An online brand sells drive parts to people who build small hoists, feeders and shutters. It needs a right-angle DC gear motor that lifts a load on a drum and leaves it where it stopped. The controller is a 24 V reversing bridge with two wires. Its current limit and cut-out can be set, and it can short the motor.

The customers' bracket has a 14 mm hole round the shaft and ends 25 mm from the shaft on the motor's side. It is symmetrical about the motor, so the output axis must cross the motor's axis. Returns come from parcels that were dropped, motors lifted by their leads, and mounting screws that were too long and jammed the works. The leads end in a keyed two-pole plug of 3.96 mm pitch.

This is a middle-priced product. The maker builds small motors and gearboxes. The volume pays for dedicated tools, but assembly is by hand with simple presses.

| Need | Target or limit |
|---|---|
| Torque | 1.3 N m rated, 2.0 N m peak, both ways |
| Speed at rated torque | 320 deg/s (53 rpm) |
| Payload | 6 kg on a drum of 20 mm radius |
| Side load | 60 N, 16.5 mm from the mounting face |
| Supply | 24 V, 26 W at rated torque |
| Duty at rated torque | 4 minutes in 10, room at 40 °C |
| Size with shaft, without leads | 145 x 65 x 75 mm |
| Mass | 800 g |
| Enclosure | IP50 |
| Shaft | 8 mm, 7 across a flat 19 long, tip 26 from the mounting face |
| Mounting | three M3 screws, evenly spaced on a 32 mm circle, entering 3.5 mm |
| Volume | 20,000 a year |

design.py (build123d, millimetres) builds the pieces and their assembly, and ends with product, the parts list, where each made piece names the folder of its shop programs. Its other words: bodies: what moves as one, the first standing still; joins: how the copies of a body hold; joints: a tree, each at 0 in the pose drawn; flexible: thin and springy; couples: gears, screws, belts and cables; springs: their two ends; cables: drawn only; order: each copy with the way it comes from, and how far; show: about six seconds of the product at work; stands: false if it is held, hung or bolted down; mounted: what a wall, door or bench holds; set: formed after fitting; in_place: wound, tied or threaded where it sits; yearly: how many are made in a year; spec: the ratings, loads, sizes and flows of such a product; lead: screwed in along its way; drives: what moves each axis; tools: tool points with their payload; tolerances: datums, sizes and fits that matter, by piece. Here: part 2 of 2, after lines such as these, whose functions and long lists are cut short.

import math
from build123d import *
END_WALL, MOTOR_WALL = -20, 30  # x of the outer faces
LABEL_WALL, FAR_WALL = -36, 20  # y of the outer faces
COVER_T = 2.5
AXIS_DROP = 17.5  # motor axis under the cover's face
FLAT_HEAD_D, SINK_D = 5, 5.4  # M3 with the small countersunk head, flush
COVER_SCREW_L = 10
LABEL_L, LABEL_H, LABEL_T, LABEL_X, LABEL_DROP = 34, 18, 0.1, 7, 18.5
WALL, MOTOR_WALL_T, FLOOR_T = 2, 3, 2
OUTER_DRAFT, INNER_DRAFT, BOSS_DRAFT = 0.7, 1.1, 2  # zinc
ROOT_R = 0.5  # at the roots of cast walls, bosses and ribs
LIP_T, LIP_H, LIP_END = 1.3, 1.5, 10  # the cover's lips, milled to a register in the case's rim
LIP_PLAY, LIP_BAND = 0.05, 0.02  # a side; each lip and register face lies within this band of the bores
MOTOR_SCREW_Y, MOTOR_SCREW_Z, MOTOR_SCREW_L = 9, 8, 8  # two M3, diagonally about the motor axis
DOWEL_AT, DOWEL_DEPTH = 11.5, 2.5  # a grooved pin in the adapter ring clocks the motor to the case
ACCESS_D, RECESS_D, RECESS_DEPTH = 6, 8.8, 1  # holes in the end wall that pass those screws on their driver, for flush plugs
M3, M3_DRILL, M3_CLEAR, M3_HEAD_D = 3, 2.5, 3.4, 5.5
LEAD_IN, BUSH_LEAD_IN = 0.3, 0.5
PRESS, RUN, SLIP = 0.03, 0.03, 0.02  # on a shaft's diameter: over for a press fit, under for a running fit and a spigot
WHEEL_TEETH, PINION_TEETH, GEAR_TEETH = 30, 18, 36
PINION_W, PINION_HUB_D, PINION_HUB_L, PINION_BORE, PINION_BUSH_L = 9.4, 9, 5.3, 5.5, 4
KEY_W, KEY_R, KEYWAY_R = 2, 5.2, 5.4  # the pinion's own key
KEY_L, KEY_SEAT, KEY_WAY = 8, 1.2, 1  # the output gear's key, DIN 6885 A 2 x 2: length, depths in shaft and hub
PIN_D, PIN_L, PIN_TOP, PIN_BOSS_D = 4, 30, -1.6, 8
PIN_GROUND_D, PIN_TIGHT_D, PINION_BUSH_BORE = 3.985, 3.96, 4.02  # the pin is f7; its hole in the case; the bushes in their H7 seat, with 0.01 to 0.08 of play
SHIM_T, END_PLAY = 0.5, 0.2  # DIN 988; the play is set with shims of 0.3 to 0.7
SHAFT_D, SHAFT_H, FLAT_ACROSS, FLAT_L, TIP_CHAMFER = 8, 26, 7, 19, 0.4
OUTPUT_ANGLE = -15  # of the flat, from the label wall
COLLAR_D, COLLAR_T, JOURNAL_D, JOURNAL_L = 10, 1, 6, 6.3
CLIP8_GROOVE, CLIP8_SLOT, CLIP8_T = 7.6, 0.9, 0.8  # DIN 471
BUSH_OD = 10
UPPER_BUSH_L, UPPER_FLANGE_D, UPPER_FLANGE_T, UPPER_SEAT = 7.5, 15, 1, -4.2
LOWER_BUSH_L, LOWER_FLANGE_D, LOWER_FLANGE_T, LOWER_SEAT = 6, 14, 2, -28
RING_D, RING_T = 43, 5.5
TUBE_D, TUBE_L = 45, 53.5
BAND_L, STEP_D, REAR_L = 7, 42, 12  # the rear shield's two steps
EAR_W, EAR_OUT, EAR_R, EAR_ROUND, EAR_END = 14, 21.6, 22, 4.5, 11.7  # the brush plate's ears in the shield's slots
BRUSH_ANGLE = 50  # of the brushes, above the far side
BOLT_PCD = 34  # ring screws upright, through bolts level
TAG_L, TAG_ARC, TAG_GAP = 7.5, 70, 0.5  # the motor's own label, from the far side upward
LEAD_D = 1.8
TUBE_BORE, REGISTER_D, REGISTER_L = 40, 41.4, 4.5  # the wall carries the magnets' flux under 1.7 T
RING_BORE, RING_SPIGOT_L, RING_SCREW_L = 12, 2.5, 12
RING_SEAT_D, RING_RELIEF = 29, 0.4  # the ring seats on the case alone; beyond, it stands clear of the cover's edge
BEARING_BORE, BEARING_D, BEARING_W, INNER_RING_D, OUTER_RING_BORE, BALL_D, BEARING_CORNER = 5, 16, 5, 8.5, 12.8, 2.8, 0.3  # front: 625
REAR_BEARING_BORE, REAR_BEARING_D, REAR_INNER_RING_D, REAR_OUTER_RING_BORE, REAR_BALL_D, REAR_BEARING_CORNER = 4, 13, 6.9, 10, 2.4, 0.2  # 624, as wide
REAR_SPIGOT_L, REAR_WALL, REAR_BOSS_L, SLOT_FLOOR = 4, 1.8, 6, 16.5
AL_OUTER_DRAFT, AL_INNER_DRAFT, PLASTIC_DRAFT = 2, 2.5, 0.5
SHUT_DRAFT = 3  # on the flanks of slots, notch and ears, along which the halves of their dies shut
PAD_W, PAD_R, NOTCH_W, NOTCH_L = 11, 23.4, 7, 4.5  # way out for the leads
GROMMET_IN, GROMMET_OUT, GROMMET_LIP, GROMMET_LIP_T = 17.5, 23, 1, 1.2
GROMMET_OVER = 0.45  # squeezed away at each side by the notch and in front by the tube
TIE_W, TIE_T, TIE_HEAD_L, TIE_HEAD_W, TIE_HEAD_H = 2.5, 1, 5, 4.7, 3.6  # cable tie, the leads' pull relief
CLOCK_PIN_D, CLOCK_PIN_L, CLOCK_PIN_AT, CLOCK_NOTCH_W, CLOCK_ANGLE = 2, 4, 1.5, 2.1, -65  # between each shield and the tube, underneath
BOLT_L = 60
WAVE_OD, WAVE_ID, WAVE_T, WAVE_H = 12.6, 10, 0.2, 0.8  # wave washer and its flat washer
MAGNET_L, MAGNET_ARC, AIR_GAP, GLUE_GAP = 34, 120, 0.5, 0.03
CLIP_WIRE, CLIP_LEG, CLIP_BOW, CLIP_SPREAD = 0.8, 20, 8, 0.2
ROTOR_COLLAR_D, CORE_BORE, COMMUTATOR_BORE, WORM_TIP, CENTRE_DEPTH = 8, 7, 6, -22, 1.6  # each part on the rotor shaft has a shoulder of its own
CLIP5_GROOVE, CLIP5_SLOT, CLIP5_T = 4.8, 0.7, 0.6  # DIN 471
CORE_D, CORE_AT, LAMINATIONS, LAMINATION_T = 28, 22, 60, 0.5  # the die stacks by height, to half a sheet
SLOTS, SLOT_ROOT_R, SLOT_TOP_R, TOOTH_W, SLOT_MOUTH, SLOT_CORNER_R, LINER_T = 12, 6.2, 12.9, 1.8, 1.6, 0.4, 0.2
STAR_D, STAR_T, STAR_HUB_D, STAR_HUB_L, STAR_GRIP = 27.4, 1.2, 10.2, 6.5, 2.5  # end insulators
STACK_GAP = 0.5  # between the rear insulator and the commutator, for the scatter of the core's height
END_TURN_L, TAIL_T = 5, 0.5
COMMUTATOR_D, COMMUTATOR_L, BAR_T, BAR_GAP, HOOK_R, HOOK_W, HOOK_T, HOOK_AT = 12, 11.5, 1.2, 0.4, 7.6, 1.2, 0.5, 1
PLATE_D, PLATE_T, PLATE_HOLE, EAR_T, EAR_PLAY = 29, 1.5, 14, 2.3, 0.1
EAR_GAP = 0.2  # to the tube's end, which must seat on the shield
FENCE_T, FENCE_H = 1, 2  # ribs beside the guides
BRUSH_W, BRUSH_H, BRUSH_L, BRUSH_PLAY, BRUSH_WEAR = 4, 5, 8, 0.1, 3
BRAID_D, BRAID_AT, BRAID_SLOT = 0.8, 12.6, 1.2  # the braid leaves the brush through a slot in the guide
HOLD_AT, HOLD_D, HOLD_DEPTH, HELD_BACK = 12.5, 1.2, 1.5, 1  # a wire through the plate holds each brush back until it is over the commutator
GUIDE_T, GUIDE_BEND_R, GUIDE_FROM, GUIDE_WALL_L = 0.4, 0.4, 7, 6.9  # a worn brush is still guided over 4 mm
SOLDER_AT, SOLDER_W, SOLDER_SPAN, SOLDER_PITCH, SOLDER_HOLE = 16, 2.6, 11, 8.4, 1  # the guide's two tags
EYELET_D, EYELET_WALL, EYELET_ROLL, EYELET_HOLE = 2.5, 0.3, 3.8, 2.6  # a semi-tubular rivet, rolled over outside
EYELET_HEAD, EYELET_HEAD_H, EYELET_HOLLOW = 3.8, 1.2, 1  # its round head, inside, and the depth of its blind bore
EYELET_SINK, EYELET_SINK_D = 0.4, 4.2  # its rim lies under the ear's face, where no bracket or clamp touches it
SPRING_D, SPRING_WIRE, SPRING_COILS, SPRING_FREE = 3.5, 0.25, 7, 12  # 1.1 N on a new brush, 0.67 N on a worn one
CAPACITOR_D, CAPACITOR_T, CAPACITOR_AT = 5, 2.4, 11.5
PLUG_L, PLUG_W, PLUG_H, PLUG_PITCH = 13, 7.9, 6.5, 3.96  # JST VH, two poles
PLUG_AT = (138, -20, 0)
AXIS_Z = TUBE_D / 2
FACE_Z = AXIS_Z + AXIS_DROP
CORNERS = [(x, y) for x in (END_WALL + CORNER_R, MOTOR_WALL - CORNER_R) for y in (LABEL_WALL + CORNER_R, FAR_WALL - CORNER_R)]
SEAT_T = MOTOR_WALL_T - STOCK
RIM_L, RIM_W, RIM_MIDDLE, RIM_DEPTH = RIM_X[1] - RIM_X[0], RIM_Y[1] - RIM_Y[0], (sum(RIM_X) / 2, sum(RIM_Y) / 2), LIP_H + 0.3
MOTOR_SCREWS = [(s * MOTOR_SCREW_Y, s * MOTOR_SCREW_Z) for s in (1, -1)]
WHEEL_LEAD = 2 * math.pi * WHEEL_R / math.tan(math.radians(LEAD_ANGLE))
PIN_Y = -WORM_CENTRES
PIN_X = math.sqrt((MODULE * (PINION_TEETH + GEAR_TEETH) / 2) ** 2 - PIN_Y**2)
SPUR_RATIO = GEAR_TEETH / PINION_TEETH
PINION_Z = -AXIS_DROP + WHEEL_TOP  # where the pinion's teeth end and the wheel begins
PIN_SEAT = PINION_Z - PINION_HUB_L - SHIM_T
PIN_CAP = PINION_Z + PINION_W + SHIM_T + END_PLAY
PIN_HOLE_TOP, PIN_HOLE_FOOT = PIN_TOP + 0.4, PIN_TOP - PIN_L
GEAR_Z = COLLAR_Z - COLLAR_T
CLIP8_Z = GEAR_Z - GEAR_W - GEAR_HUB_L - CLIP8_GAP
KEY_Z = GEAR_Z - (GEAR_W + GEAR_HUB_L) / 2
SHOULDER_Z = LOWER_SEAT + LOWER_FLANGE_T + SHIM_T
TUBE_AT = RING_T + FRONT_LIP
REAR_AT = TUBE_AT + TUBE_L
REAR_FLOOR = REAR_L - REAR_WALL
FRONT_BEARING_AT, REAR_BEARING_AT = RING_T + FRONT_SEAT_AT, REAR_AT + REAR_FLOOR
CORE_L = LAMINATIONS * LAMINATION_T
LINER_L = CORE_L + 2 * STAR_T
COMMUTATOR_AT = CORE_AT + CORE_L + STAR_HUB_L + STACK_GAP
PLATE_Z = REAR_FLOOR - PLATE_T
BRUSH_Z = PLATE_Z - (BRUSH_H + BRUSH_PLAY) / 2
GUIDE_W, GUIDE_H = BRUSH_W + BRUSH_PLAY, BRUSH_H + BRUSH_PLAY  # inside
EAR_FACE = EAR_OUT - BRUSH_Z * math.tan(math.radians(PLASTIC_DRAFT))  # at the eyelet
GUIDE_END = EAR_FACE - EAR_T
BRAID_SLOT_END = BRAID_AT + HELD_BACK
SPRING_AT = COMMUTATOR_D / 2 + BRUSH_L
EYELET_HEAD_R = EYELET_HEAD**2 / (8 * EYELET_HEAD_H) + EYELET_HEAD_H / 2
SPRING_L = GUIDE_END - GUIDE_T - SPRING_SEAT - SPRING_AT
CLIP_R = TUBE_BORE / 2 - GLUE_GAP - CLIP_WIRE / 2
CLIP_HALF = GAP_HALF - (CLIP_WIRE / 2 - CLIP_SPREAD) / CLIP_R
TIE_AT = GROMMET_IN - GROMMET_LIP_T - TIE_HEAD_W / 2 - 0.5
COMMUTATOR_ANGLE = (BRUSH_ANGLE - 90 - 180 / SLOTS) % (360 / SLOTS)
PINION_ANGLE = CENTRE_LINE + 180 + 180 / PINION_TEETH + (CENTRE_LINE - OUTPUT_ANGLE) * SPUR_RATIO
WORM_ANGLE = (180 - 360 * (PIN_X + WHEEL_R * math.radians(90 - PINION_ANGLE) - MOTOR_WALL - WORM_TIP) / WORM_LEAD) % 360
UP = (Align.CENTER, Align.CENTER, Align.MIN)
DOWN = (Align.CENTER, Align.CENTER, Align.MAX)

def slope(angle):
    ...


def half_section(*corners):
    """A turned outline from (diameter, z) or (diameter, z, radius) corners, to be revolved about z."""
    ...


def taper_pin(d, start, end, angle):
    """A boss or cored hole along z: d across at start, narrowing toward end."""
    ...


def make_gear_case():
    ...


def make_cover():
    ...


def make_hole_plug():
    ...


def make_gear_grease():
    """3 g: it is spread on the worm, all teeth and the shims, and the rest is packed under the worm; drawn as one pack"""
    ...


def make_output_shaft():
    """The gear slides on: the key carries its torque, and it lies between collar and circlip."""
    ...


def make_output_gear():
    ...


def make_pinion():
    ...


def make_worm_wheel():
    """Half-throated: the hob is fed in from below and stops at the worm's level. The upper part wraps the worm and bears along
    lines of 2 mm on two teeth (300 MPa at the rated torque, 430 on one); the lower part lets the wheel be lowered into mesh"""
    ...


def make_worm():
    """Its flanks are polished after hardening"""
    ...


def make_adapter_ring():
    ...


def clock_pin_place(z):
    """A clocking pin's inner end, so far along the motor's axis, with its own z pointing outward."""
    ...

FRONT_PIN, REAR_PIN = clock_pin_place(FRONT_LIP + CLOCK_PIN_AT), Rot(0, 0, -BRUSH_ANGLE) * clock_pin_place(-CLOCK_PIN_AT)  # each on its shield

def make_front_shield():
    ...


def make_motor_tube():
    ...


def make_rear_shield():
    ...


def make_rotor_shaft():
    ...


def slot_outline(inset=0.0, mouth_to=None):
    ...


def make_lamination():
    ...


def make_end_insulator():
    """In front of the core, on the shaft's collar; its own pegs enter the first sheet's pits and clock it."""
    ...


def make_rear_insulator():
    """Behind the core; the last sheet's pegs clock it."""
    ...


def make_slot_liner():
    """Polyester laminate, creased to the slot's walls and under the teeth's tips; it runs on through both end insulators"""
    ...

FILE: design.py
def make_winding():
    """The twelve coils as one body, from the core's front face: slot bundles, end turns, and tails to the hooks"""
    hook_z = COMMUTATOR_AT - CORE_AT + HOOK_AT
    with BuildPart() as winding:
        with BuildSketch(Plane.XY.offset(-STAR_T)):
            with PolarLocations(0, SLOTS, start_angle=180 / SLOTS):
                add(slot_outline(LINER_T))
        extrude(amount=LINER_L)
        for face, way in ((-STAR_T, -1), (CORE_L + STAR_T, 1)):
            with BuildSketch(Plane.XZ) as turns:
                with Locations((STAR_HUB_D / 2, face)):
                    Rectangle(SLOT_TOP_R - STAR_HUB_D / 2, END_TURN_L, align=(Align.MIN, Align.MIN if way > 0 else Align.MAX))
                fillet(turns.vertices().group_by(Axis.X)[-1].sort_by(Axis.Y)[-1 if way > 0 else 0], END_TURN_L - 0.5)
            revolve(axis=Axis.Z)
        with BuildSketch(Plane.YZ.offset(COMMUTATOR_D / 2 + 0.1)):  # a tail, looped round its hook
            with Locations((0, hook_z + HOOK_T + TAIL_T)):
                RectangleRounded(HOOK_W + 2 * TAIL_T, STAR_HUB_L + STACK_GAP - END_TURN_L + 2, TAIL_T, align=(Align.CENTER, Align.MAX))
            with Locations((0, hook_z)):
                Rectangle(HOOK_W, HOOK_T, align=(Align.CENTER, Align.MIN), mode=Mode.SUBTRACT)
        tail = extrude(amount=2 * TAIL_T, mode=Mode.PRIVATE)
        with PolarLocations(0, SLOTS, start_angle=COMMUTATOR_ANGLE):
            add(tail)
    return winding.part


def make_commutator_hub():
    with BuildPart() as hub:
        Cylinder(COMMUTATOR_D / 2 - BAR_T, COMMUTATOR_L, align=UP)
        Hole(COMMUTATOR_BORE / 2)
    return hub.part


def make_commutator_bar():
    r, arc = COMMUTATOR_D / 2, 360 / SLOTS - math.degrees(2 * BAR_GAP / COMMUTATOR_D)
    with BuildPart() as bar:
        revolve(half_section((2 * (r - BAR_T), HOOK_AT), (2 * r, HOOK_AT), (2 * r, COMMUTATOR_L), (2 * (r - BAR_T), COMMUTATOR_L)).rotate(Axis.Z, -arc / 2), Axis.Z, arc)
        with BuildSketch(Plane.XZ):  # hook
            with Locations((HOOK_R, HOOK_AT)):
                Rectangle(HOOK_R - r + HOOK_T, HOOK_T, align=(Align.MAX, Align.MIN))
                Rectangle(HOOK_T, 4 * HOOK_T, align=(Align.MAX, Align.MIN))
        extrude(amount=HOOK_W / 2, both=True)
    return bar.part


def make_magnet():
    inner_d, outer_d = CORE_D + 2 * AIR_GAP, TUBE_BORE - 2 * GLUE_GAP
    with BuildPart() as magnet:
        revolve(half_section((inner_d, -MAGNET_L / 2), (outer_d - 1, -MAGNET_L / 2), (outer_d, 0.5 - MAGNET_L / 2), (outer_d, MAGNET_L / 2 - 0.5),
                             (outer_d - 1, MAGNET_L / 2), (inner_d, MAGNET_L / 2)).rotate(Axis.Z, 90 - MAGNET_ARC / 2), Axis.Z, MAGNET_ARC)
    return magnet.part


def make_magnet_clip():
    """A U that lies against the tube, outside the through bolt, with a leg in the corner at each magnet's edge."""
    bow = [(CLIP_R * math.cos(CLIP_HALF * math.cos(t)), CLIP_R * math.sin(CLIP_HALF * math.cos(t)), CLIP_BOW * math.sin(t)) for t in (k * math.pi / 12 for k in range(13))]
    with BuildPart() as clip:
        with BuildLine():
            Line((*bow[0][:2], -CLIP_LEG), bow[0])
            Spline(bow, tangents=[(0, 0, 1), (0, 0, -1)])
            Line(bow[-1], (*bow[-1][:2], -CLIP_LEG))
        with BuildSketch(Plane.XY.offset(-CLIP_LEG)):
            with Locations(bow[0][:2]):
                Circle(CLIP_WIRE / 2)
        sweep()
    return clip.part


def ear_outline():
    """An ear, seen along the brushes; its flanks follow the shield's slot."""
    half, narrow = EAR_W / 2 - EAR_PLAY, EAR_END * slope(SHUT_DRAFT)
    with BuildSketch(Plane.YZ) as outline:
        Polygon((-half, 0), (half, 0), (half - narrow, EAR_END), (narrow - half, EAR_END), align=None)
    return outline.sketch


def brush_plate_outside():
    """What the brush plate fills in the rear shield, before it is hollowed between its ears. The ears' heels centre it on the slots' floors."""
    lean, heel = EAR_END * slope(PLASTIC_DRAFT), SLOT_FLOOR + EAR_PLAY
    ear = [(EAR_OUT, 0), (EAR_OUT - lean, EAR_END), (heel + 2 * EAR_PLAY, EAR_END), (heel, REAR_FLOOR)]
    with BuildPart() as skin:
        with BuildSketch(Plane.XZ) as side:
            Polygon(ear + [(-x, z) for x, z in ear[::-1]], align=None)
            fillet(side.vertices().group_by(Axis.Y)[-1].filter_by(lambda v: abs(v.X) > GUIDE_END), EAR_ROUND)
        extrude(amount=EAR_W, both=True)
        extrude(ear_outline(), amount=EAR_R, both=True, mode=Mode.INTERSECT)
        add(taper_pin(2 * EAR_R, EAR_GAP, EAR_END, PLASTIC_DRAFT), mode=Mode.INTERSECT)
    return skin.part


def eyelet_tool():
    """The eyelet's hole through the ear on +x, and the recess for its rolled rim."""
    with BuildPart() as tool:
        with Locations(Location((EAR_FACE - EYELET_SINK, 0, BRUSH_Z), (0, 90, 0))):
            Cylinder(EYELET_HOLE / 2, EAR_T, align=DOWN)
            Cylinder(EYELET_SINK_D / 2, EAR_T, align=UP)
    return tool.part


def between_ears():
    inner, lean = EAR_OUT - EAR_T, PLATE_Z * slope(PLASTIC_DRAFT)
    with BuildSketch(Plane.XZ) as hollow:
        Polygon((-inner, 0), (inner, 0), (inner - lean, PLATE_Z), (lean - inner, PLATE_Z), align=None)
        fillet(hollow.vertices().group_by(Axis.Y)[-1], 0.3)
    return hollow.sketch


def make_brush_plate():
    with BuildPart() as plate:
        add(brush_plate_outside())
        extrude(between_ears(), amount=EAR_W, both=True, mode=Mode.SUBTRACT)
        add(taper_pin(PLATE_D, PLATE_Z, REAR_FLOOR, 1))
        add([taper_pin(PLATE_HOLE, PLATE_Z, REAR_FLOOR, 1), taper_pin(PLATE_HOLE + 2 * LEAD_IN, PLATE_Z, PLATE_Z + 2 * LEAD_IN, 45)], mode=Mode.SUBTRACT)
        with BuildSketch(Plane.XY.offset(PLATE_Z)):  # fences beside the guides
            with GridLocations(2 * GUIDE_FROM + GUIDE_WALL_L, GUIDE_W + 2 * GUIDE_T + FENCE_T + BRUSH_PLAY, 2, 2):
                Rectangle(GUIDE_WALL_L, FENCE_T)
        extrude(amount=-FENCE_H, taper=1)
        fillet(plate.edges().filter_by(Axis.X).filter_by_position(Axis.Z, PLATE_Z - 0.01, PLATE_Z + 0.01).filter_by(lambda edge: GUIDE_W / 2 + FENCE_T < abs(edge.center().Y) < GUIDE_W), ROOT_R)
        with PolarLocations(0, 2):
            add(eyelet_tool(), mode=Mode.SUBTRACT)
        with PolarLocations(HOLD_AT, 2):
            Hole(HOLD_D / 2)
    return plate.part


def make_brush_guide():
    """A brass channel on the brush's axis x, open toward the plate, with an end wall for the eyelet, a slot for the braid and two solder tags."""
    r, t, base, half = GUIDE_BEND_R, GUIDE_T, -GUIDE_H / 2, GUIDE_W / 2
    with BuildPart() as guide:
        with BuildSketch(Plane.YZ.offset(GUIDE_FROM)) as channel:
            Polygon((-half - t, -base), (-half - t, base - t), (half + t, base - t), (half + t, -base), (half, -base), (half, base), (-half, base), (-half, -base), align=None)
            fillet(channel.vertices().group_by(Axis.Y)[0], r + t)
            fillet(channel.vertices().filter_by(lambda v: abs(v.Y - base) < 1e-6), r)
        extrude(amount=GUIDE_WALL_L)
        with BuildSketch(Plane.XZ) as spine:
            Polygon((GUIDE_FROM, base - t), (GUIDE_END, base - t), (GUIDE_END, -base - t), (GUIDE_END - t, -base - t), (GUIDE_END - t, base), (GUIDE_FROM, base), align=None)
            fillet(spine.vertices().group_by(Axis.Y)[0].sort_by(Axis.X)[-1], r + t)
            fillet(spine.vertices().filter_by(lambda v: abs(v.Y - base) < 1e-6).sort_by(Axis.X)[-1], r)
        extrude(amount=half - r, both=True)
        with BuildSketch(Plane.YZ.offset(GUIDE_END - t)):
            with Locations((0, base + r + t)):
                Rectangle(GUIDE_W + 2 * t, GUIDE_H - r - 2 * t, align=(Align.CENTER, Align.MIN))
        extrude(amount=t)
        with Locations(Location((GUIDE_END, 0, 0), (0, 90, 0))):
            Cylinder(EYELET_HOLE / 2, 2 * t, mode=Mode.SUBTRACT)
        with BuildSketch(Plane.XY.offset(base - t)):
            with Locations((SOLDER_AT, 0)):
                RectangleRounded(SOLDER_W, SOLDER_SPAN, 0.5)
                with GridLocations(0, SOLDER_PITCH, 1, 2):
                    Circle(SOLDER_HOLE / 2, mode=Mode.SUBTRACT)
        extrude(amount=t)
        with BuildSketch(Plane.XY.offset(base - t)):
            SlotCenterToCenter(2 * BRAID_SLOT_END, BRAID_SLOT)
        extrude(amount=t, mode=Mode.SUBTRACT)
    return guide.part


def make_brush():
    with BuildPart() as brush:
        with Locations((SPRING_AT, 0, 0)):
            Box(BRUSH_L + 1, BRUSH_W, BRUSH_H, align=(Align.MAX, Align.CENTER, Align.CENTER))
        chamfer(brush.edges().filter_by(Axis.X), LEAD_IN)
        Cylinder(COMMUTATOR_D / 2, 2 * BRUSH_H, mode=Mode.SUBTRACT)  # bedded to the commutator
        with Locations(Location((SPRING_AT, 0, 0), (0, 90, 0))):
            Cylinder(SPRING_D / 2 - SPRING_WIRE - 0.1, 0.8, align=UP)  # centres the spring
        with Locations((HOLD_AT - HELD_BACK, 0, BRUSH_H / 2)):
            Cylinder(HOLD_D / 2, HOLD_DEPTH, align=DOWN, mode=Mode.SUBTRACT)
    return brush.part


def make_brush_spring():
    with BuildPart() as spring:
        Cylinder(SPRING_D / 2, SPRING_L, align=UP)
        Hole(SPRING_D / 2 - SPRING_WIRE)
    return spring.part


def make_eyelet():
    """Its solid shank keeps dust from the brush, and its head centres the brush spring."""
    grip, bore = EAR_T - EYELET_SINK + GUIDE_T, EYELET_D - 2 * EYELET_WALL
    with BuildPart() as eyelet:  # as set
        with Locations((0, 0, EYELET_HEAD_R - EYELET_HEAD_H - grip)):
            Sphere(EYELET_HEAD_R)
        split(bisect_by=Plane.XY.offset(-grip), keep=Keep.BOTTOM)
        revolve(half_section((0, -EYELET_HOLLOW), (bore, -EYELET_HOLLOW), (bore, EYELET_WALL), (EYELET_ROLL, EYELET_WALL), (EYELET_ROLL, 0),
                             (EYELET_D, 0), (EYELET_D, -grip), (0, -grip)), Axis.Z)
        fillet(eyelet.edges().group_by(Axis.Z)[-1], 0.8 * EYELET_WALL)
    return eyelet.part


def make_grommet():
    """z points outward from the motor's axis, y back along it."""
    half = NOTCH_W / 2 + GROMMET_OVER
    mouth = half + NOTCH_L * slope(SHUT_DRAFT)
    with BuildPart() as grommet:  # as moulded
        with BuildSketch(Plane.XY.offset(GROMMET_IN)):
            Polygon((-mouth, -GROMMET_OVER), (mouth, -GROMMET_OVER), (half, NOTCH_L), (-half, NOTCH_L), align=None)
        extrude(amount=GROMMET_OUT - GROMMET_IN)
        with BuildSketch(Plane.XY.offset(GROMMET_IN)):
            with Locations((0, NOTCH_L / 2)):
                RectangleRounded(NOTCH_W + 2 * GROMMET_LIP, NOTCH_L + 2 * GROMMET_LIP, 0.5)
        extrude(amount=-GROMMET_LIP_T)
        with BuildSketch():
            with Locations((0, NOTCH_L / 2)):
                SlotOverall(2 * LEAD_D + 0.2, LEAD_D + 0.1)
        extrude(amount=GROMMET_OUT, mode=Mode.SUBTRACT)
    return grommet.part


# ================================ Standard parts ================================
def plain_ring(bore, d, length, edge=0):
    with BuildPart() as ring:
        Cylinder(d / 2, length, align=UP)
        Hole(bore / 2)
        if edge:
            chamfer(ring.edges().filter_by(GeomType.CIRCLE), edge)
    return ring.part


def flanged_bush(bore, length, flange_d, flange_t):
    with BuildPart() as bush:
        with Locations((0, 0, flange_t)):
            Cylinder((BUSH_OD + PRESS) / 2, length, align=DOWN)
        Cylinder(flange_d / 2, flange_t, align=UP)
        Hole(bore / 2)
        rims = bush.edges().filter_by(GeomType.CIRCLE).group_by(Axis.Z)
        chamfer(rims[0] + rims[-1], LEAD_IN)
    return bush.part


def circlip(groove, t, lug, back, hole, wide, gap):
    """DIN 471, sprung into its groove."""
    inner, across = groove / 2, gap / 2 + wide / 2
    with BuildPart() as ring:
        with BuildSketch():
            with Locations((0, 0.2 * back)):
                Circle(inner + 0.8 * back)
            with Locations((-across, -0.6 * inner), (across, -0.6 * inner)):
                Rectangle(wide, inner + lug, align=(Align.CENTER, Align.MAX))
            Circle(inner + lug, mode=Mode.INTERSECT)
            Circle(inner, mode=Mode.SUBTRACT)
            Rectangle(gap, inner + 2 * lug, align=(Align.CENTER, Align.MAX), mode=Mode.SUBTRACT)
            down = math.sqrt((inner + lug - hole) ** 2 - across**2)
            with Locations((-across, -down), (across, -down)):
                Circle(hole / 2, mode=Mode.SUBTRACT)
        extrude(amount=t)
    return ring.part


def dowel(d, length):
    with BuildPart() as pin:
        Cylinder(d / 2, length, align=UP)
        chamfer(pin.edges().filter_by(GeomType.CIRCLE), d / 10)
    return pin.part


def make_gear_key():
    with BuildPart() as key:
        with BuildSketch(Plane.XZ):
            SlotOverall(KEY_L, KEY_W, rotation=90)
        extrude(amount=KEY_W)
    return key.part


def make_clocking_pin():
    """Solid, so that it shuts its drilled hole; the three grooves by which it grips are left out"""
    return dowel(CLOCK_PIN_D, CLOCK_PIN_L)


def cross_recess(top):
    """Phillips no. 1."""
    with BuildPart() as recess:
        for turn in (0, 90):
            with BuildSketch(Plane.XZ.rotated((0, 0, turn))):
                Polygon((-1.6, top), (-0.5, top - 1.7), (0.5, top - 1.7), (1.6, top), align=None)
            extrude(amount=0.38, both=True)
        with BuildSketch(Plane.XY.offset(top)):
            Rectangle(1.4, 1.4, rotation=45)
        extrude(amount=-1.7, taper=12)
    return recess.part


def flat_head_screw(length):
    """M3, small head; its cone meets a countersink whose mouth lies on z = 0."""
    edge = (FLAT_HEAD_D - SINK_D) / 2
    with BuildPart() as screw:
        revolve(half_section((0, 0), (FLAT_HEAD_D - 0.2, 0), (FLAT_HEAD_D, edge), (M3, (M3 - SINK_D) / 2), (M3, LEAD_IN - length), (M3 - 2 * LEAD_IN, -length), (0, -length)), Axis.Z)
        add(cross_recess(0), mode=Mode.SUBTRACT)
    return screw.part


def make_motor_screw():
    with BuildPart() as screw:  # ISO 4762 M3
        Cylinder(M3_HEAD_D / 2, M3, align=UP)
        Cylinder(M3 / 2, MOTOR_SCREW_L, align=DOWN)
        rims = screw.edges().filter_by(GeomType.CIRCLE).sort_by(Axis.Z)
        chamfer([rims[0], rims[-1]], LEAD_IN)
        with BuildSketch(Plane.XY.offset(M3)):
            RegularPolygon(1.25, 6, major_radius=False)
        extrude(amount=-1.6, mode=Mode.SUBTRACT)
    return screw.part


def bearing_rings(bore, d, inner_ring_d, outer_ring_bore, ball_d, corner):
    """The inner ring, and the outer ring with its balls and both shields"""
    with BuildPart() as inner:
        add(plain_ring(bore, inner_ring_d, BEARING_W))
        chamfer(inner.edges().filter_by(GeomType.CIRCLE).group_by(SortBy.RADIUS)[0], corner)
        with Locations((0, 0, BEARING_W / 2)):  # raceway
            Torus((bore + d) / 4, ball_d / 2 + SLIP, mode=Mode.SUBTRACT)
    with BuildPart() as outer:
        add(plain_ring(inner_ring_d + 0.4, d, BEARING_W))
        chamfer(outer.edges().filter_by(GeomType.CIRCLE).group_by(SortBy.RADIUS)[-1], corner)
        with Locations((0, 0, 0), (0, 0, BEARING_W)):
            Cylinder(outer_ring_bore / 2, 2 * LEAD_IN, mode=Mode.SUBTRACT)
        with Locations((0, 0, BEARING_W / 2)):
            Torus((bore + d) / 4, ball_d / 2)
    return inner.part, outer.part


def make_wave_washer():
    def wave(radius):
        height = (WAVE_H - WAVE_T) / 2
        turns = [math.radians(10 * k) for k in range(36)]
        return Edge.make_spline([(radius * math.cos(a), radius * math.sin(a), height * (1 + math.cos(3 * a))) for a in turns], periodic=True)

    with BuildPart() as washer:
        extrude(Face.make_surface_from_curves(wave(WAVE_ID / 2), wave(WAVE_OD / 2)), amount=WAVE_T, dir=(0, 0, 1))
    return washer.part


def make_cable_tie():
    """Drawn tight round both leads, which run along y; a pull on them brings its head against the grommet."""
    wide, high = 2 * LEAD_D + 0.1, LEAD_D
    with BuildPart() as tie:
        with BuildSketch(Plane.XZ):
            SlotOverall(wide + 2 * TIE_T, high + 2 * TIE_T)
            SlotOverall(wide, high, mode=Mode.SUBTRACT)
        extrude(amount=TIE_W / 2, both=True)
        with BuildSketch(Plane.XY.offset(high / 2)):
            with Locations((-wide / 2 - TIE_T / 2, 0)):
                RectangleRounded(TIE_HEAD_L, TIE_HEAD_W, TIE_T)
        extrude(amount=TIE_HEAD_H)
    return tie.part


def make_capacitor():
    with BuildPart() as disc:
        Cylinder(CAPACITOR_D / 2, CAPACITOR_T, align=DOWN)
        fillet(disc.edges().filter_by(GeomType.CIRCLE), 0.9)
    return disc.part


def make_box_label():
    with BuildPart() as label:
        Box(LABEL_L, LABEL_H, LABEL_T, align=UP)
    return label.part


def make_motor_label():
    with BuildPart() as label:
        revolve(half_section((TUBE_D, 0), (TUBE_D + 2 * LABEL_T, 0), (TUBE_D + 2 * LABEL_T, TAG_L), (TUBE_D, TAG_L)), Axis.Z, TAG_ARC)
        fillet(label.edges().filter_by(lambda edge: edge.length < 2 * LABEL_T), 1)
    return label.part


def make_lead_plug():
    with BuildPart() as plug:
        Box(PLUG_W, PLUG_L, PLUG_H, align=(Align.CENTER, Align.MAX, Align.MIN))
        with BuildSketch(Plane.YZ):  # latch, which keys it
            Polygon((-6, PLUG_H), (-4.5, PLUG_H), (-4.5, PLUG_H + 1.2), (-1, PLUG_H + 1.8), (-1, PLUG_H + 2.8), (-PLUG_L - 2, PLUG_H + 2),
                    (-PLUG_L - 2, PLUG_H + 0.4), (-PLUG_L - 0.8, PLUG_H + 0.4), (-PLUG_L - 0.8, PLUG_H + 1.2), (-6, PLUG_H + 1.2), align=None)
        extrude(amount=2, both=True)
        with Locations((0, -PLUG_L, PLUG_H / 2)):
            with GridLocations(PLUG_PITCH, 0, 2, 1):
                Box(1.5, PLUG_L, 1.5, mode=Mode.SUBTRACT)
    return plug.part


# ================================ Places ================================
BOX = Pos(0, 0, FACE_Z)
OUTPUT = BOX * Rot(0, 0, OUTPUT_ANGLE)
CLUSTER = BOX * Pos(PIN_X, PIN_Y, 0) * Rot(0, 0, PINION_ANGLE)
MOTOR = Plane((MOTOR_WALL, 0, AXIS_Z), x_dir=(0, 1, 0), z_dir=(1, 0, 0)).location
REAR = MOTOR * Location((0, 0, REAR_AT), (0, 0, BRUSH_ANGLE))
BRUSHES = [REAR * Location((0, 0, BRUSH_Z), (0, 0, turn)) for turn in (0, 180)]
FLIP, OUTWARD = Rot(180, 0, 0), Rot(0, 90, 0)


def station(z):
    return MOTOR * Pos(0, 0, z)


def wall_lean(drop):
    """How far the drafted outer walls lie in, at that depth under the cover's face."""
    return (drop - COVER_T) * slope(OUTER_DRAFT)


if __name__ == "__main__":
    lamination, liner, bar, clocking_pin = make_lamination(), make_slot_liner(), make_commutator_bar(), make_clocking_pin()
    magnet, magnet_clip = make_magnet(), make_magnet_clip()
    guide, brush, spring, eyelet = make_brush_guide(), make_brush(), make_brush_spring(), make_eyelet()
    inner_ring, outer_ring = bearing_rings(BEARING_BORE, BEARING_D, INNER_RING_D, OUTER_RING_BORE, BALL_D, BEARING_CORNER)
    rear_inner_ring, rear_outer_ring = bearing_rings(REAR_BEARING_BORE, REAR_BEARING_D, REAR_INNER_RING_D, REAR_OUTER_RING_BORE, REAR_BALL_D, REAR_BEARING_CORNER)
    cover_screw, ring_screw = flat_head_screw(COVER_SCREW_L), flat_head_screw(RING_SCREW_L)
    through_bolt, motor_screw, hole_plug = flat_head_screw(BOLT_L), make_motor_screw(), make_hole_plug()
    pin_shim, pinion_bush = plain_ring(PIN_D + 2 * RUN, 8, SHIM_T), plain_ring(PINION_BUSH_BORE, PINION_BORE + PRESS, PINION_BUSH_L, 0.2)
    assembly = Compound(children=[
        BOX * make_gear_case(),  # Gear case-1
        BOX * make_cover(),  # Cover-1
        *[BOX * Location((x, y, 0), (0, 0, turn)) * cover_screw for (x, y), turn in zip(CORNERS, (30, 40, 80, 75))],  # Cover screw
        BOX * Pos(0, 0, UPPER_SEAT) * FLIP * flanged_bush(SHAFT_D, UPPER_BUSH_L, UPPER_FLANGE_D, UPPER_FLANGE_T),  # Upper bush-1
        BOX * Pos(0, 0, LOWER_SEAT) * flanged_bush(JOURNAL_D, LOWER_BUSH_L, LOWER_FLANGE_D, LOWER_FLANGE_T),  # Lower bush-1
        BOX * Pos(0, 0, SHOULDER_Z - SHIM_T) * plain_ring(JOURNAL_D + 2 * RUN, 12, SHIM_T),  # Shaft shim-1
        OUTPUT * make_output_shaft(),  # Output shaft-1
        OUTPUT * Pos(0, KEY_SEAT - SHAFT_D / 2, KEY_Z) * make_gear_key(),  # Gear key-1
        OUTPUT * Pos(0, 0, GEAR_Z) * make_output_gear(),  # Output gear-1
        OUTPUT * Pos(0, 0, CLIP8_Z - CLIP8_T) * circlip(CLIP8_GROOVE, CLIP8_T, 3.2, 1.5, 1.2, 2.4, 1.8),  # Gear circlip-1
        CLUSTER * Pos(0, 0, PIN_HOLE_FOOT) * dowel(PIN_GROUND_D, PIN_L),  # Gear pin-1
        *[CLUSTER * Pos(0, 0, z) * pin_shim for z in (PIN_SEAT, PIN_CAP - SHIM_T)],  # Pin shim
        CLUSTER * Pos(0, 0, PINION_Z) * make_pinion(),  # Pinion-1
        *[CLUSTER * Pos(0, 0, PINION_Z + z) * pinion_bush for z in (-PINION_HUB_L, PINION_W - PINION_BUSH_L)],  # Pinion bush
        CLUSTER * Pos(0, 0, -AXIS_DROP) * make_worm_wheel(),  # Worm wheel-1
        BOX * make_gear_grease(),  # Gear grease-1
        *[BOX * Location((END_WALL + RECESS_DEPTH, y, z - AXIS_DROP), (0, -90, 0)) * hole_plug for y, z in MOTOR_SCREWS],  # Hole plug
        BOX * Location((LABEL_X, LABEL_WALL + wall_lean(LABEL_DROP), -LABEL_DROP), (90 + OUTER_DRAFT, 0, 0)) * make_box_label(),  # Box label-1
        *[MOTOR * Pos(y, z, -SEAT_T) * FLIP * motor_screw for y, z in MOTOR_SCREWS],  # Motor screw
        MOTOR * make_adapter_ring(),  # Adapter ring-1
        *[MOTOR * Pos(0, side * BOLT_PCD / 2, RING_RELIEF) * FLIP * ring_screw for side in (1, -1)],  # Ring screw
        station(RING_T) * make_front_shield(),  # Front shield-1
        station(TUBE_AT) * Rot(0, 0, CLOCK_ANGLE) * make_motor_tube(),  # Motor tube-1
        station(REAR_AT - TAG_GAP - TAG_L) * make_motor_label(),  # Motor label-1
        *[station(CORE_AT + CORE_L / 2) * Rot(0, 0, turn) * magnet for turn in (0, 180)],  # Magnet
        *[station(CORE_AT + CORE_L - CLIP_BOW) * Rot(0, 0, turn) * magnet_clip for turn in (0, 180)],  # Magnet clip
        REAR * make_rear_shield(),  # Rear shield-1
        *[place * clocking_pin for place in (REAR * REAR_PIN, station(RING_T) * FRONT_PIN, MOTOR * Pos(DOWEL_AT, 0, DOWEL_DEPTH - CLOCK_PIN_L))],  # Clocking pin
        *[MOTOR * Pos(side * BOLT_PCD / 2, 0, REAR_AT + REAR_L) * through_bolt for side in (1, -1)],  # Through bolt
        REAR * make_brush_plate(),  # Brush plate-1
        *[place * guide for place in BRUSHES],  # Brush guide
        *[place * brush for place in BRUSHES],  # Brush
        *[place * Pos(SPRING_AT, 0, 0) * OUTWARD * spring for place in BRUSHES],  # Brush spring
        *[place * Pos(EAR_FACE - EYELET_SINK, 0, 0) * OUTWARD * eyelet for place in BRUSHES],  # Eyelet
        REAR * Pos(0, CAPACITOR_AT, PLATE_Z) * make_capacitor(),  # Capacitor-1
        REAR * Rot(90, 0, 0) * make_grommet(),  # Grommet-1
        REAR * Pos(0, -TIE_AT, NOTCH_L / 2) * make_cable_tie(),  # Cable tie-1
        Location(PLUG_AT) * make_lead_plug(),  # Lead plug-1
        station(FRONT_BEARING_AT) * outer_ring,  # Bearing outer ring-1
        station(FRONT_BEARING_AT) * inner_ring,  # Bearing inner ring-1
        station(REAR_BEARING_AT) * rear_outer_ring,  # Rear bearing outer ring-1
        station(REAR_BEARING_AT) * rear_inner_ring,  # Rear bearing inner ring-1
        station(REAR_BEARING_AT + BEARING_W) * plain_ring(WAVE_ID, WAVE_OD, WAVE_T),  # Flat washer-1
        station(REAR_BEARING_AT + BEARING_W + WAVE_T) * make_wave_washer(),  # Wave washer-1
        MOTOR * make_rotor_shaft(),  # Rotor shaft-1
        station(FRONT_BEARING_AT - CLIP5_T) * circlip(CLIP5_GROOVE, CLIP5_T, 2.5, 1.1, 1, 1.7, 0.8),  # Rotor circlip-1
        station(WORM_TIP) * Rot(0, 0, WORM_ANGLE) * make_worm(),  # Worm-1
        *[station(CORE_AT + k * LAMINATION_T) * lamination for k in range(LAMINATIONS)],  # Lamination
        station(CORE_AT) * FLIP * make_end_insulator(),  # End insulator-1
        station(CORE_AT + CORE_L) * make_rear_insulator(),  # Rear insulator-1
        *[station(CORE_AT - STAR_T) * Rot(0, 0, (k + 0.5) * 360 / SLOTS) * liner for k in range(SLOTS)],  # Slot liner
        station(CORE_AT) * make_winding(),  # Winding-1
        station(COMMUTATOR_AT) * make_commutator_hub(),  # Commutator hub-1
        *[station(COMMUTATOR_AT) * Rot(0, 0, COMMUTATOR_ANGLE + k * 360 / SLOTS) * bar for k in range(SLOTS)],  # Commutator bar
    ])


def copies(name, count):
    return [f"{name}-{k + 1}" for k in range(count)]


def way_point(place, at, heading):
    """A cable's point and heading, from a piece's coordinates into the product's."""
    start = (place * Pos(*at)).position
    return ["frame", list(start), list(((place * Pos(*at) * Pos(*heading)).position - start).normalized())]


def way_from(place, heading):
    return way_point(place, (0, 0, 0), heading)[2]


TAG_Z = BRUSH_Z - GUIDE_H / 2 - GUIDE_T  # front face of the solder tags

def lead(side, finish, outside):
    """From a guide's tag, round the commutator, through the grommet and on to the plug."""
    beside, z = side * (LEAD_D / 2 + 0.03), NOTCH_L / 2
    return {"d": LEAD_D, "finish": finish, "through": [
        way_point(REAR, (side * SOLDER_AT, -SOLDER_PITCH / 2, TAG_Z - LEAD_D / 2), (-side, -0.1, 0)),
        way_point(REAR, (side * 6, -7.5, z), (-side, -0.75, 0)),
        way_point(REAR, (beside, TIE_W / 2 - TIE_AT, z), (0, -1, 0)),
        way_point(REAR, (beside, -GROMMET_OUT, z), (0, -1, 0)),
        *[["frame", at, heading] for at, heading in outside],
        ["frame", [PLUG_AT[0] - side * PLUG_PITCH / 2, PLUG_AT[1], PLUG_H / 2], [0, -1, 0]]]}


def braid(place, side):
    """From the brush, through the guide's slot, in a loop that gives the brush its travel, to the guide's second tag, where it is soldered."""
    tag = TAG_Z - BRUSH_Z - BRAID_D / 2
    return {"d": BRAID_D, "finish": "copper", "through": [
        way_point(place, (BRAID_AT, 0, -BRUSH_H / 2), (0, 0, -1)),
        way_point(place, ((BRAID_AT + SOLDER_AT) / 2, side * SOLDER_PITCH / 4, tag - BRUSH_WEAR), (SOLDER_AT - BRAID_AT, side * SOLDER_PITCH / 2, 0)),
        way_point(place, (SOLDER_AT, side * SOLDER_PITCH / 2, tag), (0, 0, 1))]}


def capacitor_leg(side):
    return {"d": 0.5, "finish": "tin", "through": [
        way_point(REAR, (side * CAPACITOR_D / 2, CAPACITOR_AT, PLATE_Z - CAPACITOR_T / 2), (side, 0, 0)),
        way_point(REAR, (side * SOLDER_AT, SOLDER_PITCH / 2, TAG_Z + GUIDE_T + 0.25), (side, -0.5, -0.2))]}


def male(d, pitch, start, end):
    return [{"male": True, "d": d, "pitch": pitch, "from": [0, 0, start], "to": [0, 0, end]}]


def put(names, way, travel):
    return {"put": [names] if isinstance(names, str) else names, "from": way, "travel": travel}


def register(play, bush_seat, pin_seat, inward):
    """The four faces that set the cover to the case, held to the joint face and the two bores that are cut in the same set-up."""
    (x, y), z = RIM_MIDDLE, -COVER_T - LIP_H / 2
    faces = [[x + side * (RIM_L / 2 - play), y, z] for side in (-1, 1)] + [[x, y + side * (RIM_W / 2 - play), z] for side in (-1, 1)]
    datums = [[x, FAR_WALL - WALL / 2, -COVER_T], [BUSH_OD / 2, 0, bush_seat + inward], [PIN_X + PIN_D / 2, PIN_Y, pin_seat + inward]]
    return {"datums": datums, "features": [{"at": at, "place": LIP_BAND} for at in faces]}


FRONT, BACK, ABOVE, BELOW = [-1, 0, 0], [1, 0, 0], [0, 0, 1], [0, 0, -1]
CORE, LINERS, BARS = copies("Lamination", LAMINATIONS), copies("Slot liner", SLOTS), copies("Commutator bar", SLOTS)
INSULATORS, INNER_RINGS = ["End insulator-1", "Rear insulator-1"], ["Bearing inner ring-1", "Rear bearing inner ring-1"]
BRUSH_OUT = [way_from(place, (1, 0, 0)) for place in BRUSHES]
BRUSH_IN = [way_from(place, (-1, 0, 0)) for place in BRUSHES]
PIN_OUT = way_from(MOTOR * clock_pin_place(0), (0, 0, 1))
COMMUTATOR = "hook commutator, 12 bars, 12 x 6 x 11.5"
STEEL = {"material": "steel", "finish": "steel"}
SPRING_STEEL = {"material": "spring steel", "finish": "blackened steel", "flexible": True}
COMPOSITE = {"material": "steel strip lined with bronze and PTFE", "finish": "steel"}

product = {
    "name": "Right-angle DC worm gear motor, 24 V, 60:1",
    "yearly": 20000,
    "pieces": {
        "Gear case": {"folder": "gear_case", "material": "zinc", "finish": "#6c726e zinc"},
        "Cover": {"folder": "cover", "material": "zinc", "finish": "#6c726e zinc"},
        "Output shaft": {"folder": "output_shaft", "material": "stainless steel 420", "finish": "stainless steel"},
        "Output gear": {"folder": "output_gear", "material": "sintered steel", "finish": "blackened steel"},
        "Pinion": {"folder": "pinion", "material": "sintered steel", "finish": "blackened steel"},
        "Worm wheel": {"folder": "worm_wheel", "material": "phosphor bronze", "finish": "bronze"},
        "Worm": {"folder": "worm", "material": "case-hardening steel 16MnCr5", "finish": "steel"},
        "Adapter ring": {"folder": "adapter_ring", "material": "aluminium 6061-T6", "finish": "aluminium"},
        "Front shield": {"folder": "front_shield", "material": "aluminium A380", "finish": "#8e929b aluminium"},
        "Rear shield": {"folder": "rear_shield", "material": "aluminium A380", "finish": "#8e929b aluminium"},
        "Motor tube": {"folder": "motor_tube", "material": "mild steel S235", "finish": "zinc steel"},
        "Rotor shaft": {"folder": "rotor_shaft", "material": "steel C45", "finish": "steel"},
        "Lamination": {"folder": "lamination", "material": "electrical steel M400-50A", "finish": "steel"},
        "End insulator": {"folder": "end_insulator", "material": "PA6-GF30", "finish": "#e6e0cc plastic"},
        "Rear insulator": {"folder": "rear_insulator", "material": "PA6-GF30", "finish": "#e6e0cc plastic"},
        "Brush plate": {"folder": "brush_plate", "material": "PA6-GF30 V0", "finish": "white plastic"},
        "Brush guide": {"folder": "brush_guide", "material": "brass C260", "finish": "brass"},
        "Brush spring": {"folder": "brush_spring", "material": "stainless steel 304", "finish": "stainless steel", "flexible": True},
        "Grommet": {"folder": "grommet", "material": "rubber NBR", "finish": "black rubber"},
        "Hole plug": {"folder": "hole_plug", "material": "rubber NBR", "finish": "black rubber"},
        "Magnet": {"bought": "ferrite arc magnet Y30, 40 x 29 x 34, 120 degrees, unmagnetised", "material": "ferrite", "finish": "#333336 plastic", "grams": 33},
        "Magnet clip": {"bought": "magnet retaining clip, U of spring wire 0.8, 20 x 28, bowed to a bore of 40", **SPRING_STEEL, "grams": 0.28},
        "Winding": {"bought": "enamelled copper wire 0.335 mm, class F, lap winding of 12 coils of 41 turns for 24 V", "material": "copper", "finish": "copper", "grams": 45.8},  # only the wire is bought
        "Slot liner": {"bought": "creased slot liner, polyester laminate DMD 0.2, class F, 16 x 32.4", "material": "PET", "finish": "#f0ece0 plastic", "grams": 0.14, "flexible": True},
        "Commutator hub": {"bought": COMMUTATOR, "material": "bakelite", "finish": "#4a2c1a plastic", "grams": 0.9},
        "Commutator bar": {"bought": COMMUTATOR, "material": "copper", "finish": "copper", "grams": 0.3},
        "Brush": {"bought": "copper-graphite motor brush 4 x 5 x 8 with side braid and holding hole, 2.5 A", "material": "carbon graphite", "finish": "#2e2826 plastic", "grams": 0.5},
        "Eyelet": {"bought": "semi-tubular rivet 2.5 x 3.5, round head 3.8, brass, tinned", "material": "brass", "finish": "tin", "grams": 0.16, "set": True},
        "Capacitor": {"bought": "ceramic disc capacitor 100 nF 100 V", "material": "ceramic", "finish": "#c9862b plastic", "grams": 0.2},
        "Lead plug": {"bought": "keyed plug JST VHR-2N with crimp contacts, 2 poles, 10 A", "material": "pa66", "finish": "white plastic", "grams": 0.9},
        "Bearing outer ring": {"bought": "BEARING 625"},  # both bearings are 2Z, with C3 clearance
        "Bearing inner ring": {"bought": "BEARING 625"},
        "Rear bearing outer ring": {"bought": "BEARING 624"},
        "Rear bearing inner ring": {"bought": "BEARING 624"},
        "Wave washer": {"bought": "wave spring washer for bearing 624, 12.6 x 10 x 0.2, 15 N", **SPRING_STEEL, "grams": 0.07},
        "Flat washer": {"bought": "bearing shim ring 10 x 12.6 x 0.2, steel", **STEEL, "grams": 0.07},
        "Rotor circlip": {"bought": "shaft circlip DIN 471 5 x 0.6, groove 4.8 x 0.7", **SPRING_STEEL, "grams": 0.09},
        "Gear circlip": {"bought": "shaft circlip DIN 471 8 x 0.8, groove 7.6 x 0.9", **SPRING_STEEL, "grams": 0.25},
        "Upper bush": {"bought": "flanged composite bush 8 x 10 x 7.5, flange 15", **COMPOSITE, "grams": 2.2},
        "Lower bush": {"bought": "flanged sintered bush 6 x 10 x 6, flange 14 x 2", "material": "sintered bronze SINT-A50, oil-soaked", "finish": "bronze", "grams": 3},
        "Pinion bush": {"bought": "wrapped composite bush 4 x 5.5 x 4", **COMPOSITE, "grams": 0.33},
        "Gear pin": {"bought": "hardened and ground bearing pin 4 f7 x 30, Ra 0.4", "material": "hardened steel, 60 HRC", "finish": "ground steel", "grams": 2.94},
        "Gear grease": {"bought": "synthetic worm gear grease, PAO with lithium complex, NLGI 1, safe on bronze, -40 to 150 C, 3 g", "material": "grease", "finish": "#c9b86a plastic", "grams": 3},
        "Gear key": {"bought": "parallel key DIN 6885 A 2 x 2 x 8", **STEEL, "grams": 0.24},
        "Clocking pin": {"bought": "parallel grooved pin DIN 1473 2 x 4", "material": "steel", "finish": "blackened steel", "grams": 0.1},
        "Pin shim": {"bought": "shim ring 4 x 8 x 0.5, steel, DIN 988", **STEEL, "grams": 0.15},
        "Shaft shim": {"bought": "shim ring 6 x 12 x 0.5, steel, DIN 988", **STEEL, "grams": 0.33},
        "Cover screw": {"bought": "countersunk screw M3x10, small head 5, cross recess, yellow zinc, locking patch", "material": "steel", "finish": "#a39a5c brass", "grams": 0.55,
                        "threads": male(M3, 0.5, -1.2, -COVER_SCREW_L)},
        "Ring screw": {"bought": "countersunk screw M3x12, small head 5, cross recess, yellow zinc, locking patch", "material": "steel", "finish": "#a39a5c brass", "grams": 0.65,
                       "threads": male(M3, 0.5, -1.2, -RING_SCREW_L)},
        "Through bolt": {"bought": "tie bolt M3 x 60, small countersunk head 5, cross recess, zinc plated, locking patch", "material": "steel", "finish": "zinc steel", "grams": 3.5,
                         "threads": male(M3, 0.5, 18 - BOLT_L, -BOLT_L)},
        "Motor screw": {"bought": "ISO4762 M3x8"},  # with a locking patch, DIN 267-28
        "Cable tie": {"bought": "cable tie 2.5 x 100, nylon, heat-stabilised, 80 N", "material": "pa66", "finish": "white plastic", "grams": 0.1},
        "Box label": {"bought": "self-adhesive polyester label 34 x 18, blank", "material": "PET", "finish": "white plastic", "grams": 0.08},
        "Motor label": {"bought": "self-adhesive polyester label 27 x 7.5, blank", "material": "PET", "finish": "#b9bab6 plastic", "grams": 0.03},
    },
    "bodies": {
        "frame": ["Gear case-1"],
        "output": ["Output shaft-1", "Gear key-1", "Output gear-1", "Gear circlip-1"],
        "cluster": ["Pinion-1", "Worm wheel-1", *copies("Pinion bush", 2)],
        "rotor": ["Rotor shaft-1", "Worm-1", "Rotor circlip-1", "Winding-1", "Commutator hub-1", *BARS, *CORE, *LINERS, *INSULATORS, *INNER_RINGS],
    },
    "joins": [
        ["Upper bush-1", "Cover-1", "press"], ["Lower bush-1", "Gear case-1", "press"], ["Gear pin-1", "Gear case-1", "press"],
        ["Gear circlip-1", "Output shaft-1", "snap"],
        ["Worm wheel-1", "Pinion-1", "glue"],  # oil-proof retaining compound for 175 C; the key carries the torque
        *[[bush, "Pinion-1", "press"] for bush in copies("Pinion bush", 2)],
        *[[plug, "Gear case-1", "snap"] for plug in copies("Hole plug", 2)],
        ["Box label-1", "Gear case-1", "glue"], ["Motor label-1", "Motor tube-1", "glue"],
        *[[part, "Rotor shaft-1", "press"] for part in ("Worm-1", "Commutator hub-1", *CORE, *INSULATORS, *INNER_RINGS)],
        ["Rotor circlip-1", "Rotor shaft-1", "snap"],
        *[["Winding-1", part, "glue"] for part in INSULATORS + LINERS],  # varnished
        *[["Winding-1", bar, "solder"] for bar in BARS],  # each hook is folded shut over its wire and fused
        ["Clocking pin-1", "Rear shield-1", "press"], ["Clocking pin-2", "Front shield-1", "press"], ["Clocking pin-3", "Adapter ring-1", "press"],
        *[[magnet, "Motor tube-1", "glue"] for magnet in copies("Magnet", 2)],
        *[[clip, magnet, "magnet"] for clip in copies("Magnet clip", 2) for magnet in copies("Magnet", 2)],  # sprung between their edges too
        *[[f"Eyelet-{k}", f"Brush guide-{k}", "stake"] for k in (1, 2)],
        ["Capacitor-1", "Brush plate-1", "glue"], ["Grommet-1", "Rear shield-1", "press"],
    ],
    "joints": [
        {"name": "output", "type": "hinge", "on": "frame", "moves": "output", "at": [0, 0, FACE_Z], "axis": [0, 0, 1]},
        {"name": "cluster", "type": "hinge", "on": "frame", "moves": "cluster", "at": [PIN_X, PIN_Y, AXIS_Z], "axis": [0, 0, 1]},
        {"name": "rotor", "type": "hinge", "on": "frame", "moves": "rotor", "at": [MOTOR_WALL + FRONT_BEARING_AT, 0, AXIS_Z], "axis": [1, 0, 0]},
    ],
    "couples": [
        {"follows": "cluster", "drive": "output", "ratio": -SPUR_RATIO, "between": ["Pinion-1", "Output gear-1"]},
        {"follows": "rotor", "drive": "cluster", "ratio": WHEEL_TEETH, "between": ["Worm-1", "Worm wheel-1"]},
    ],
    # At 1.1 A the motor gives 0.05 N m at 3200 rpm; the greased 60:1 train, at 47 %, asks 0.046 for the rated 1.3 N m.
    # The current limit of 2 A gives 0.1 N m: enough for the peak and for loaded cold starts, and 2.9 N m on a blocked output, which teeth and keys bear.
    # Duty at the rated torque: continuous on a metal bracket of 100 x 100 x 3 (winding 125 C in a room of 40 C); in free air, 5 minutes in 10.
    # The worm's 4.8 degrees of lead hold the load at rest, but may creep when warm or shaken, so the bridge shorts the stopped motor; there is no brake.
    "drives": [{"joint": "output", "by": ["Magnet-1", "Winding-1"], "rated": 1.3, "peak": 2.0, "speed": 320}],
    "tools": [{"on": "Output shaft-1", "at": [0, 0, FACE_Z + SHAFT_H - FLAT_L / 2], "payload_kg": 6}],
    "springs": [{"copy": f"Brush spring-{k + 1}", "from": way_point(place, (SPRING_AT, 0, 0), (1, 0, 0))[:2],
                 "to": way_point(place, (SPRING_AT + SPRING_L, 0, 0), (1, 0, 0))[:2]} for k, place in enumerate(BRUSHES)],
    # One rail: 24 V from the user's H-bridge, 1.1 A rated; 2.8 ohms. The bridge reverses, limits the current to 2 A,
    # cuts out after 20 s above 1.4 A, which saves a blocked motor, and stops it by shorting the leads.
    # Plug, red lead (0.5 mm2), guide 2, braid, brush 2, commutator, winding, brush 1, braid, guide 1, black lead, plug.
    # Leads and braids are soldered to the guides' tags; the eyelets only hold the guides.
    # The capacitor lies across the two guides. There is no brake, encoder, sensor or board.
    "cables": [
        lead(-1, "red plastic", [([118, 34, 13], [1, 1, 0.1]), ([141, 59, 11], [1, 0.9, -0.1]), ([178, 76, 4], [1, -0.3, -0.1]), ([189, 50, 1], [-0.5, -1, 0]), ([156, 13, 1], [-0.9, -1, 0])]),
        lead(1, "black plastic", [([115, 33, 15], [1, 1.1, 0.1]), ([139, 58, 14], [1, 0.85, -0.1]), ([177, 73, 5], [1, -0.3, -0.2]), ([186, 51, 1], [-0.5, -1, 0]), ([153, 14, 1], [-0.9, -1, 0])]),
        *[braid(place, side) for place, side in zip(BRUSHES, (1, -1))],
        *[capacitor_leg(side) for side in (1, -1)],
    ],
    "order": [
        # The core leaves the die as one interlocked stack, and is pressed once, against the shaft's collar.
        {"group": "core", "steps": [{"put": CORE[:1]}, *[put(sheet, BACK, 2) for sheet in CORE[1:]]]},
        {"group": "armature", "steps": [
            {"put": ["Rotor shaft-1"]},
            put("@core", BACK, 60),
            put("End insulator-1", FRONT, 50),
            put("Rear insulator-1", BACK, 30),
            put(LINERS, BACK, 60),
            put(["Commutator hub-1", *BARS], BACK, 25),  # to its shoulder, from a nest that has a blade in one slot of the core
            {"put": ["Winding-1"], "in_place": "wound"}]},  # then fused, varnished, flash-tested at 500 V and balanced
        # The magnets are glued on a mandrel that stops on the tube's end and keys into its notch. They are magnetised in the closed motor.
        {"group": "stator", "steps": [
            {"put": ["Motor tube-1"]},
            put(copies("Magnet", 2), BACK, 50),
            put(copies("Magnet clip", 2), BACK, 45)]},
        # Each eyelet is rolled against an anvil that enters by the guide's open side. Each brush is pushed home and pinned by a wire through the plate.
        {"group": "brush gear", "steps": [
            {"put": ["Brush plate-1"]},
            put(copies("Brush guide", 2), FRONT, 15),
            *[{"put": [f"{part}-{k + 1}"], "path": [[reach * v for v in BRUSH_IN[k]], [-15, 0, 0]]} for k in (0, 1) for part, reach in (("Eyelet", 19), ("Brush spring", 13), ("Brush", 9))],
            put("Capacitor-1", FRONT, 15),
            {"put": ["Cable tie-1"], "in_place": "tied"}]},
        {"group": "bearing shield", "steps": [
            {"put": ["Front shield-1"]},
            put("Clocking pin-2", PIN_OUT, 8),
            put(["Bearing inner ring-1", "Bearing outer ring-1"], FRONT, 10)]},
        # The shaft stands on the anvil with its bare rear end for front bearing and worm, then with its tip for the rear bearing.
        # Both bearings are pressed by their inner rings, so no press force passes through balls.
        {"group": "front end", "steps": [
            {"put": ["@armature"]},
            put("@bearing shield", FRONT, 45),
            put("Rotor circlip-1", FRONT, 35),
            put("Worm-1", FRONT, 25),
            put("@stator", BACK, 75),
            put("@brush gear", BACK, 25),  # its ears stop on the tube's end; both wires are then drawn out, and the brushes' grip carries it
            put(["Rear bearing inner ring-1", "Rear bearing outer ring-1"], BACK, 10)]},
        # The leads are threaded through the grommet, and drawn up to their tie as the front end is lowered.
        {"group": "motor", "steps": [
            {"put": ["Rear shield-1"]},
            put("Clocking pin-1", PIN_OUT, 8),
            put("Wave washer-1", FRONT, 25),
            put("Flat washer-1", FRONT, 25),
            put("Grommet-1", FRONT, 15),
            put("@front end", FRONT, 25),
            put(copies("Through bolt", 2), BACK, 70),
            put("Adapter ring-1", FRONT, 35),
            put(copies("Ring screw", 2), FRONT, 15),
            put("Clocking pin-3", FRONT, 8),
            put("Motor label-1", [0, 1, 0.6], 10)]},
        {"group": "gear cluster", "steps": [{"put": ["Pinion-1"]}, put("Pinion bush-1", BELOW, 8), put("Pinion bush-2", ABOVE, 8), put("Worm wheel-1", BELOW, 10)]},
        {"group": "output", "steps": [{"put": ["Output shaft-1"]}, put("Gear key-1", way_from(OUTPUT, (0, -1, 0)), 6), put("Output gear-1", BELOW, 30), put("Gear circlip-1", BELOW, 22)]},
        {"group": "lid", "steps": [{"put": ["Cover-1"]}, put("Upper bush-1", BELOW, 12)]},
        {"put": ["Gear case-1"]},
        put("Gear grease-1", ABOVE, 35),  # dispensed; the teeth of each gear are brushed with it too as it goes in
        put("@motor", BACK, 30),
        put(copies("Motor screw", 2), FRONT, 60),
        put(copies("Hole plug", 2), FRONT, 10),
        put(["Lower bush-1", "Gear pin-1"], ABOVE, 35),
        put(["Pin shim-1", "Shaft shim-1"], ABOVE, 30),
        {**put("@gear cluster", ABOVE, 25), "lead": WHEEL_LEAD, "at": [PIN_X, PIN_Y, AXIS_Z]},
        put("Pin shim-2", ABOVE, 10),
        put("@output", ABOVE, 35),
        put("@lid", ABOVE, 35),
        put(copies("Cover screw", 4), ABOVE, 15),
        put("Box label-1", [0, -1, 0], 10),
        put("Lead plug-1", ABOVE, 10),
    ],
    "tolerances": {"Cover": register(LIP_PLAY, UPPER_SEAT, PIN_CAP, 1), "Gear case": register(0, LOWER_SEAT, PIN_SEAT, -1)},
    "show": [{"move": {"output": 360}, "seconds": 3, "steady": True}, {"move": {"output": 0}, "seconds": 3, "steady": True}],
    "stands": False,
    "mounted": ["Cover-1"],
    "spec": {
        "grams": 720,
        "volts": 24, "watts": 26, "ip": 50,
        "mates": [["Cover-1", "PCD 32"]],
        "loads": [{"joint": "output", "newton_metres": 2.0}, {"on": "Output shaft-1", "newtons": 60, "way": [0, -1, 0], "at": [0, 0, FACE_Z + SHAFT_H - FLAT_L / 2]}],
    },
}
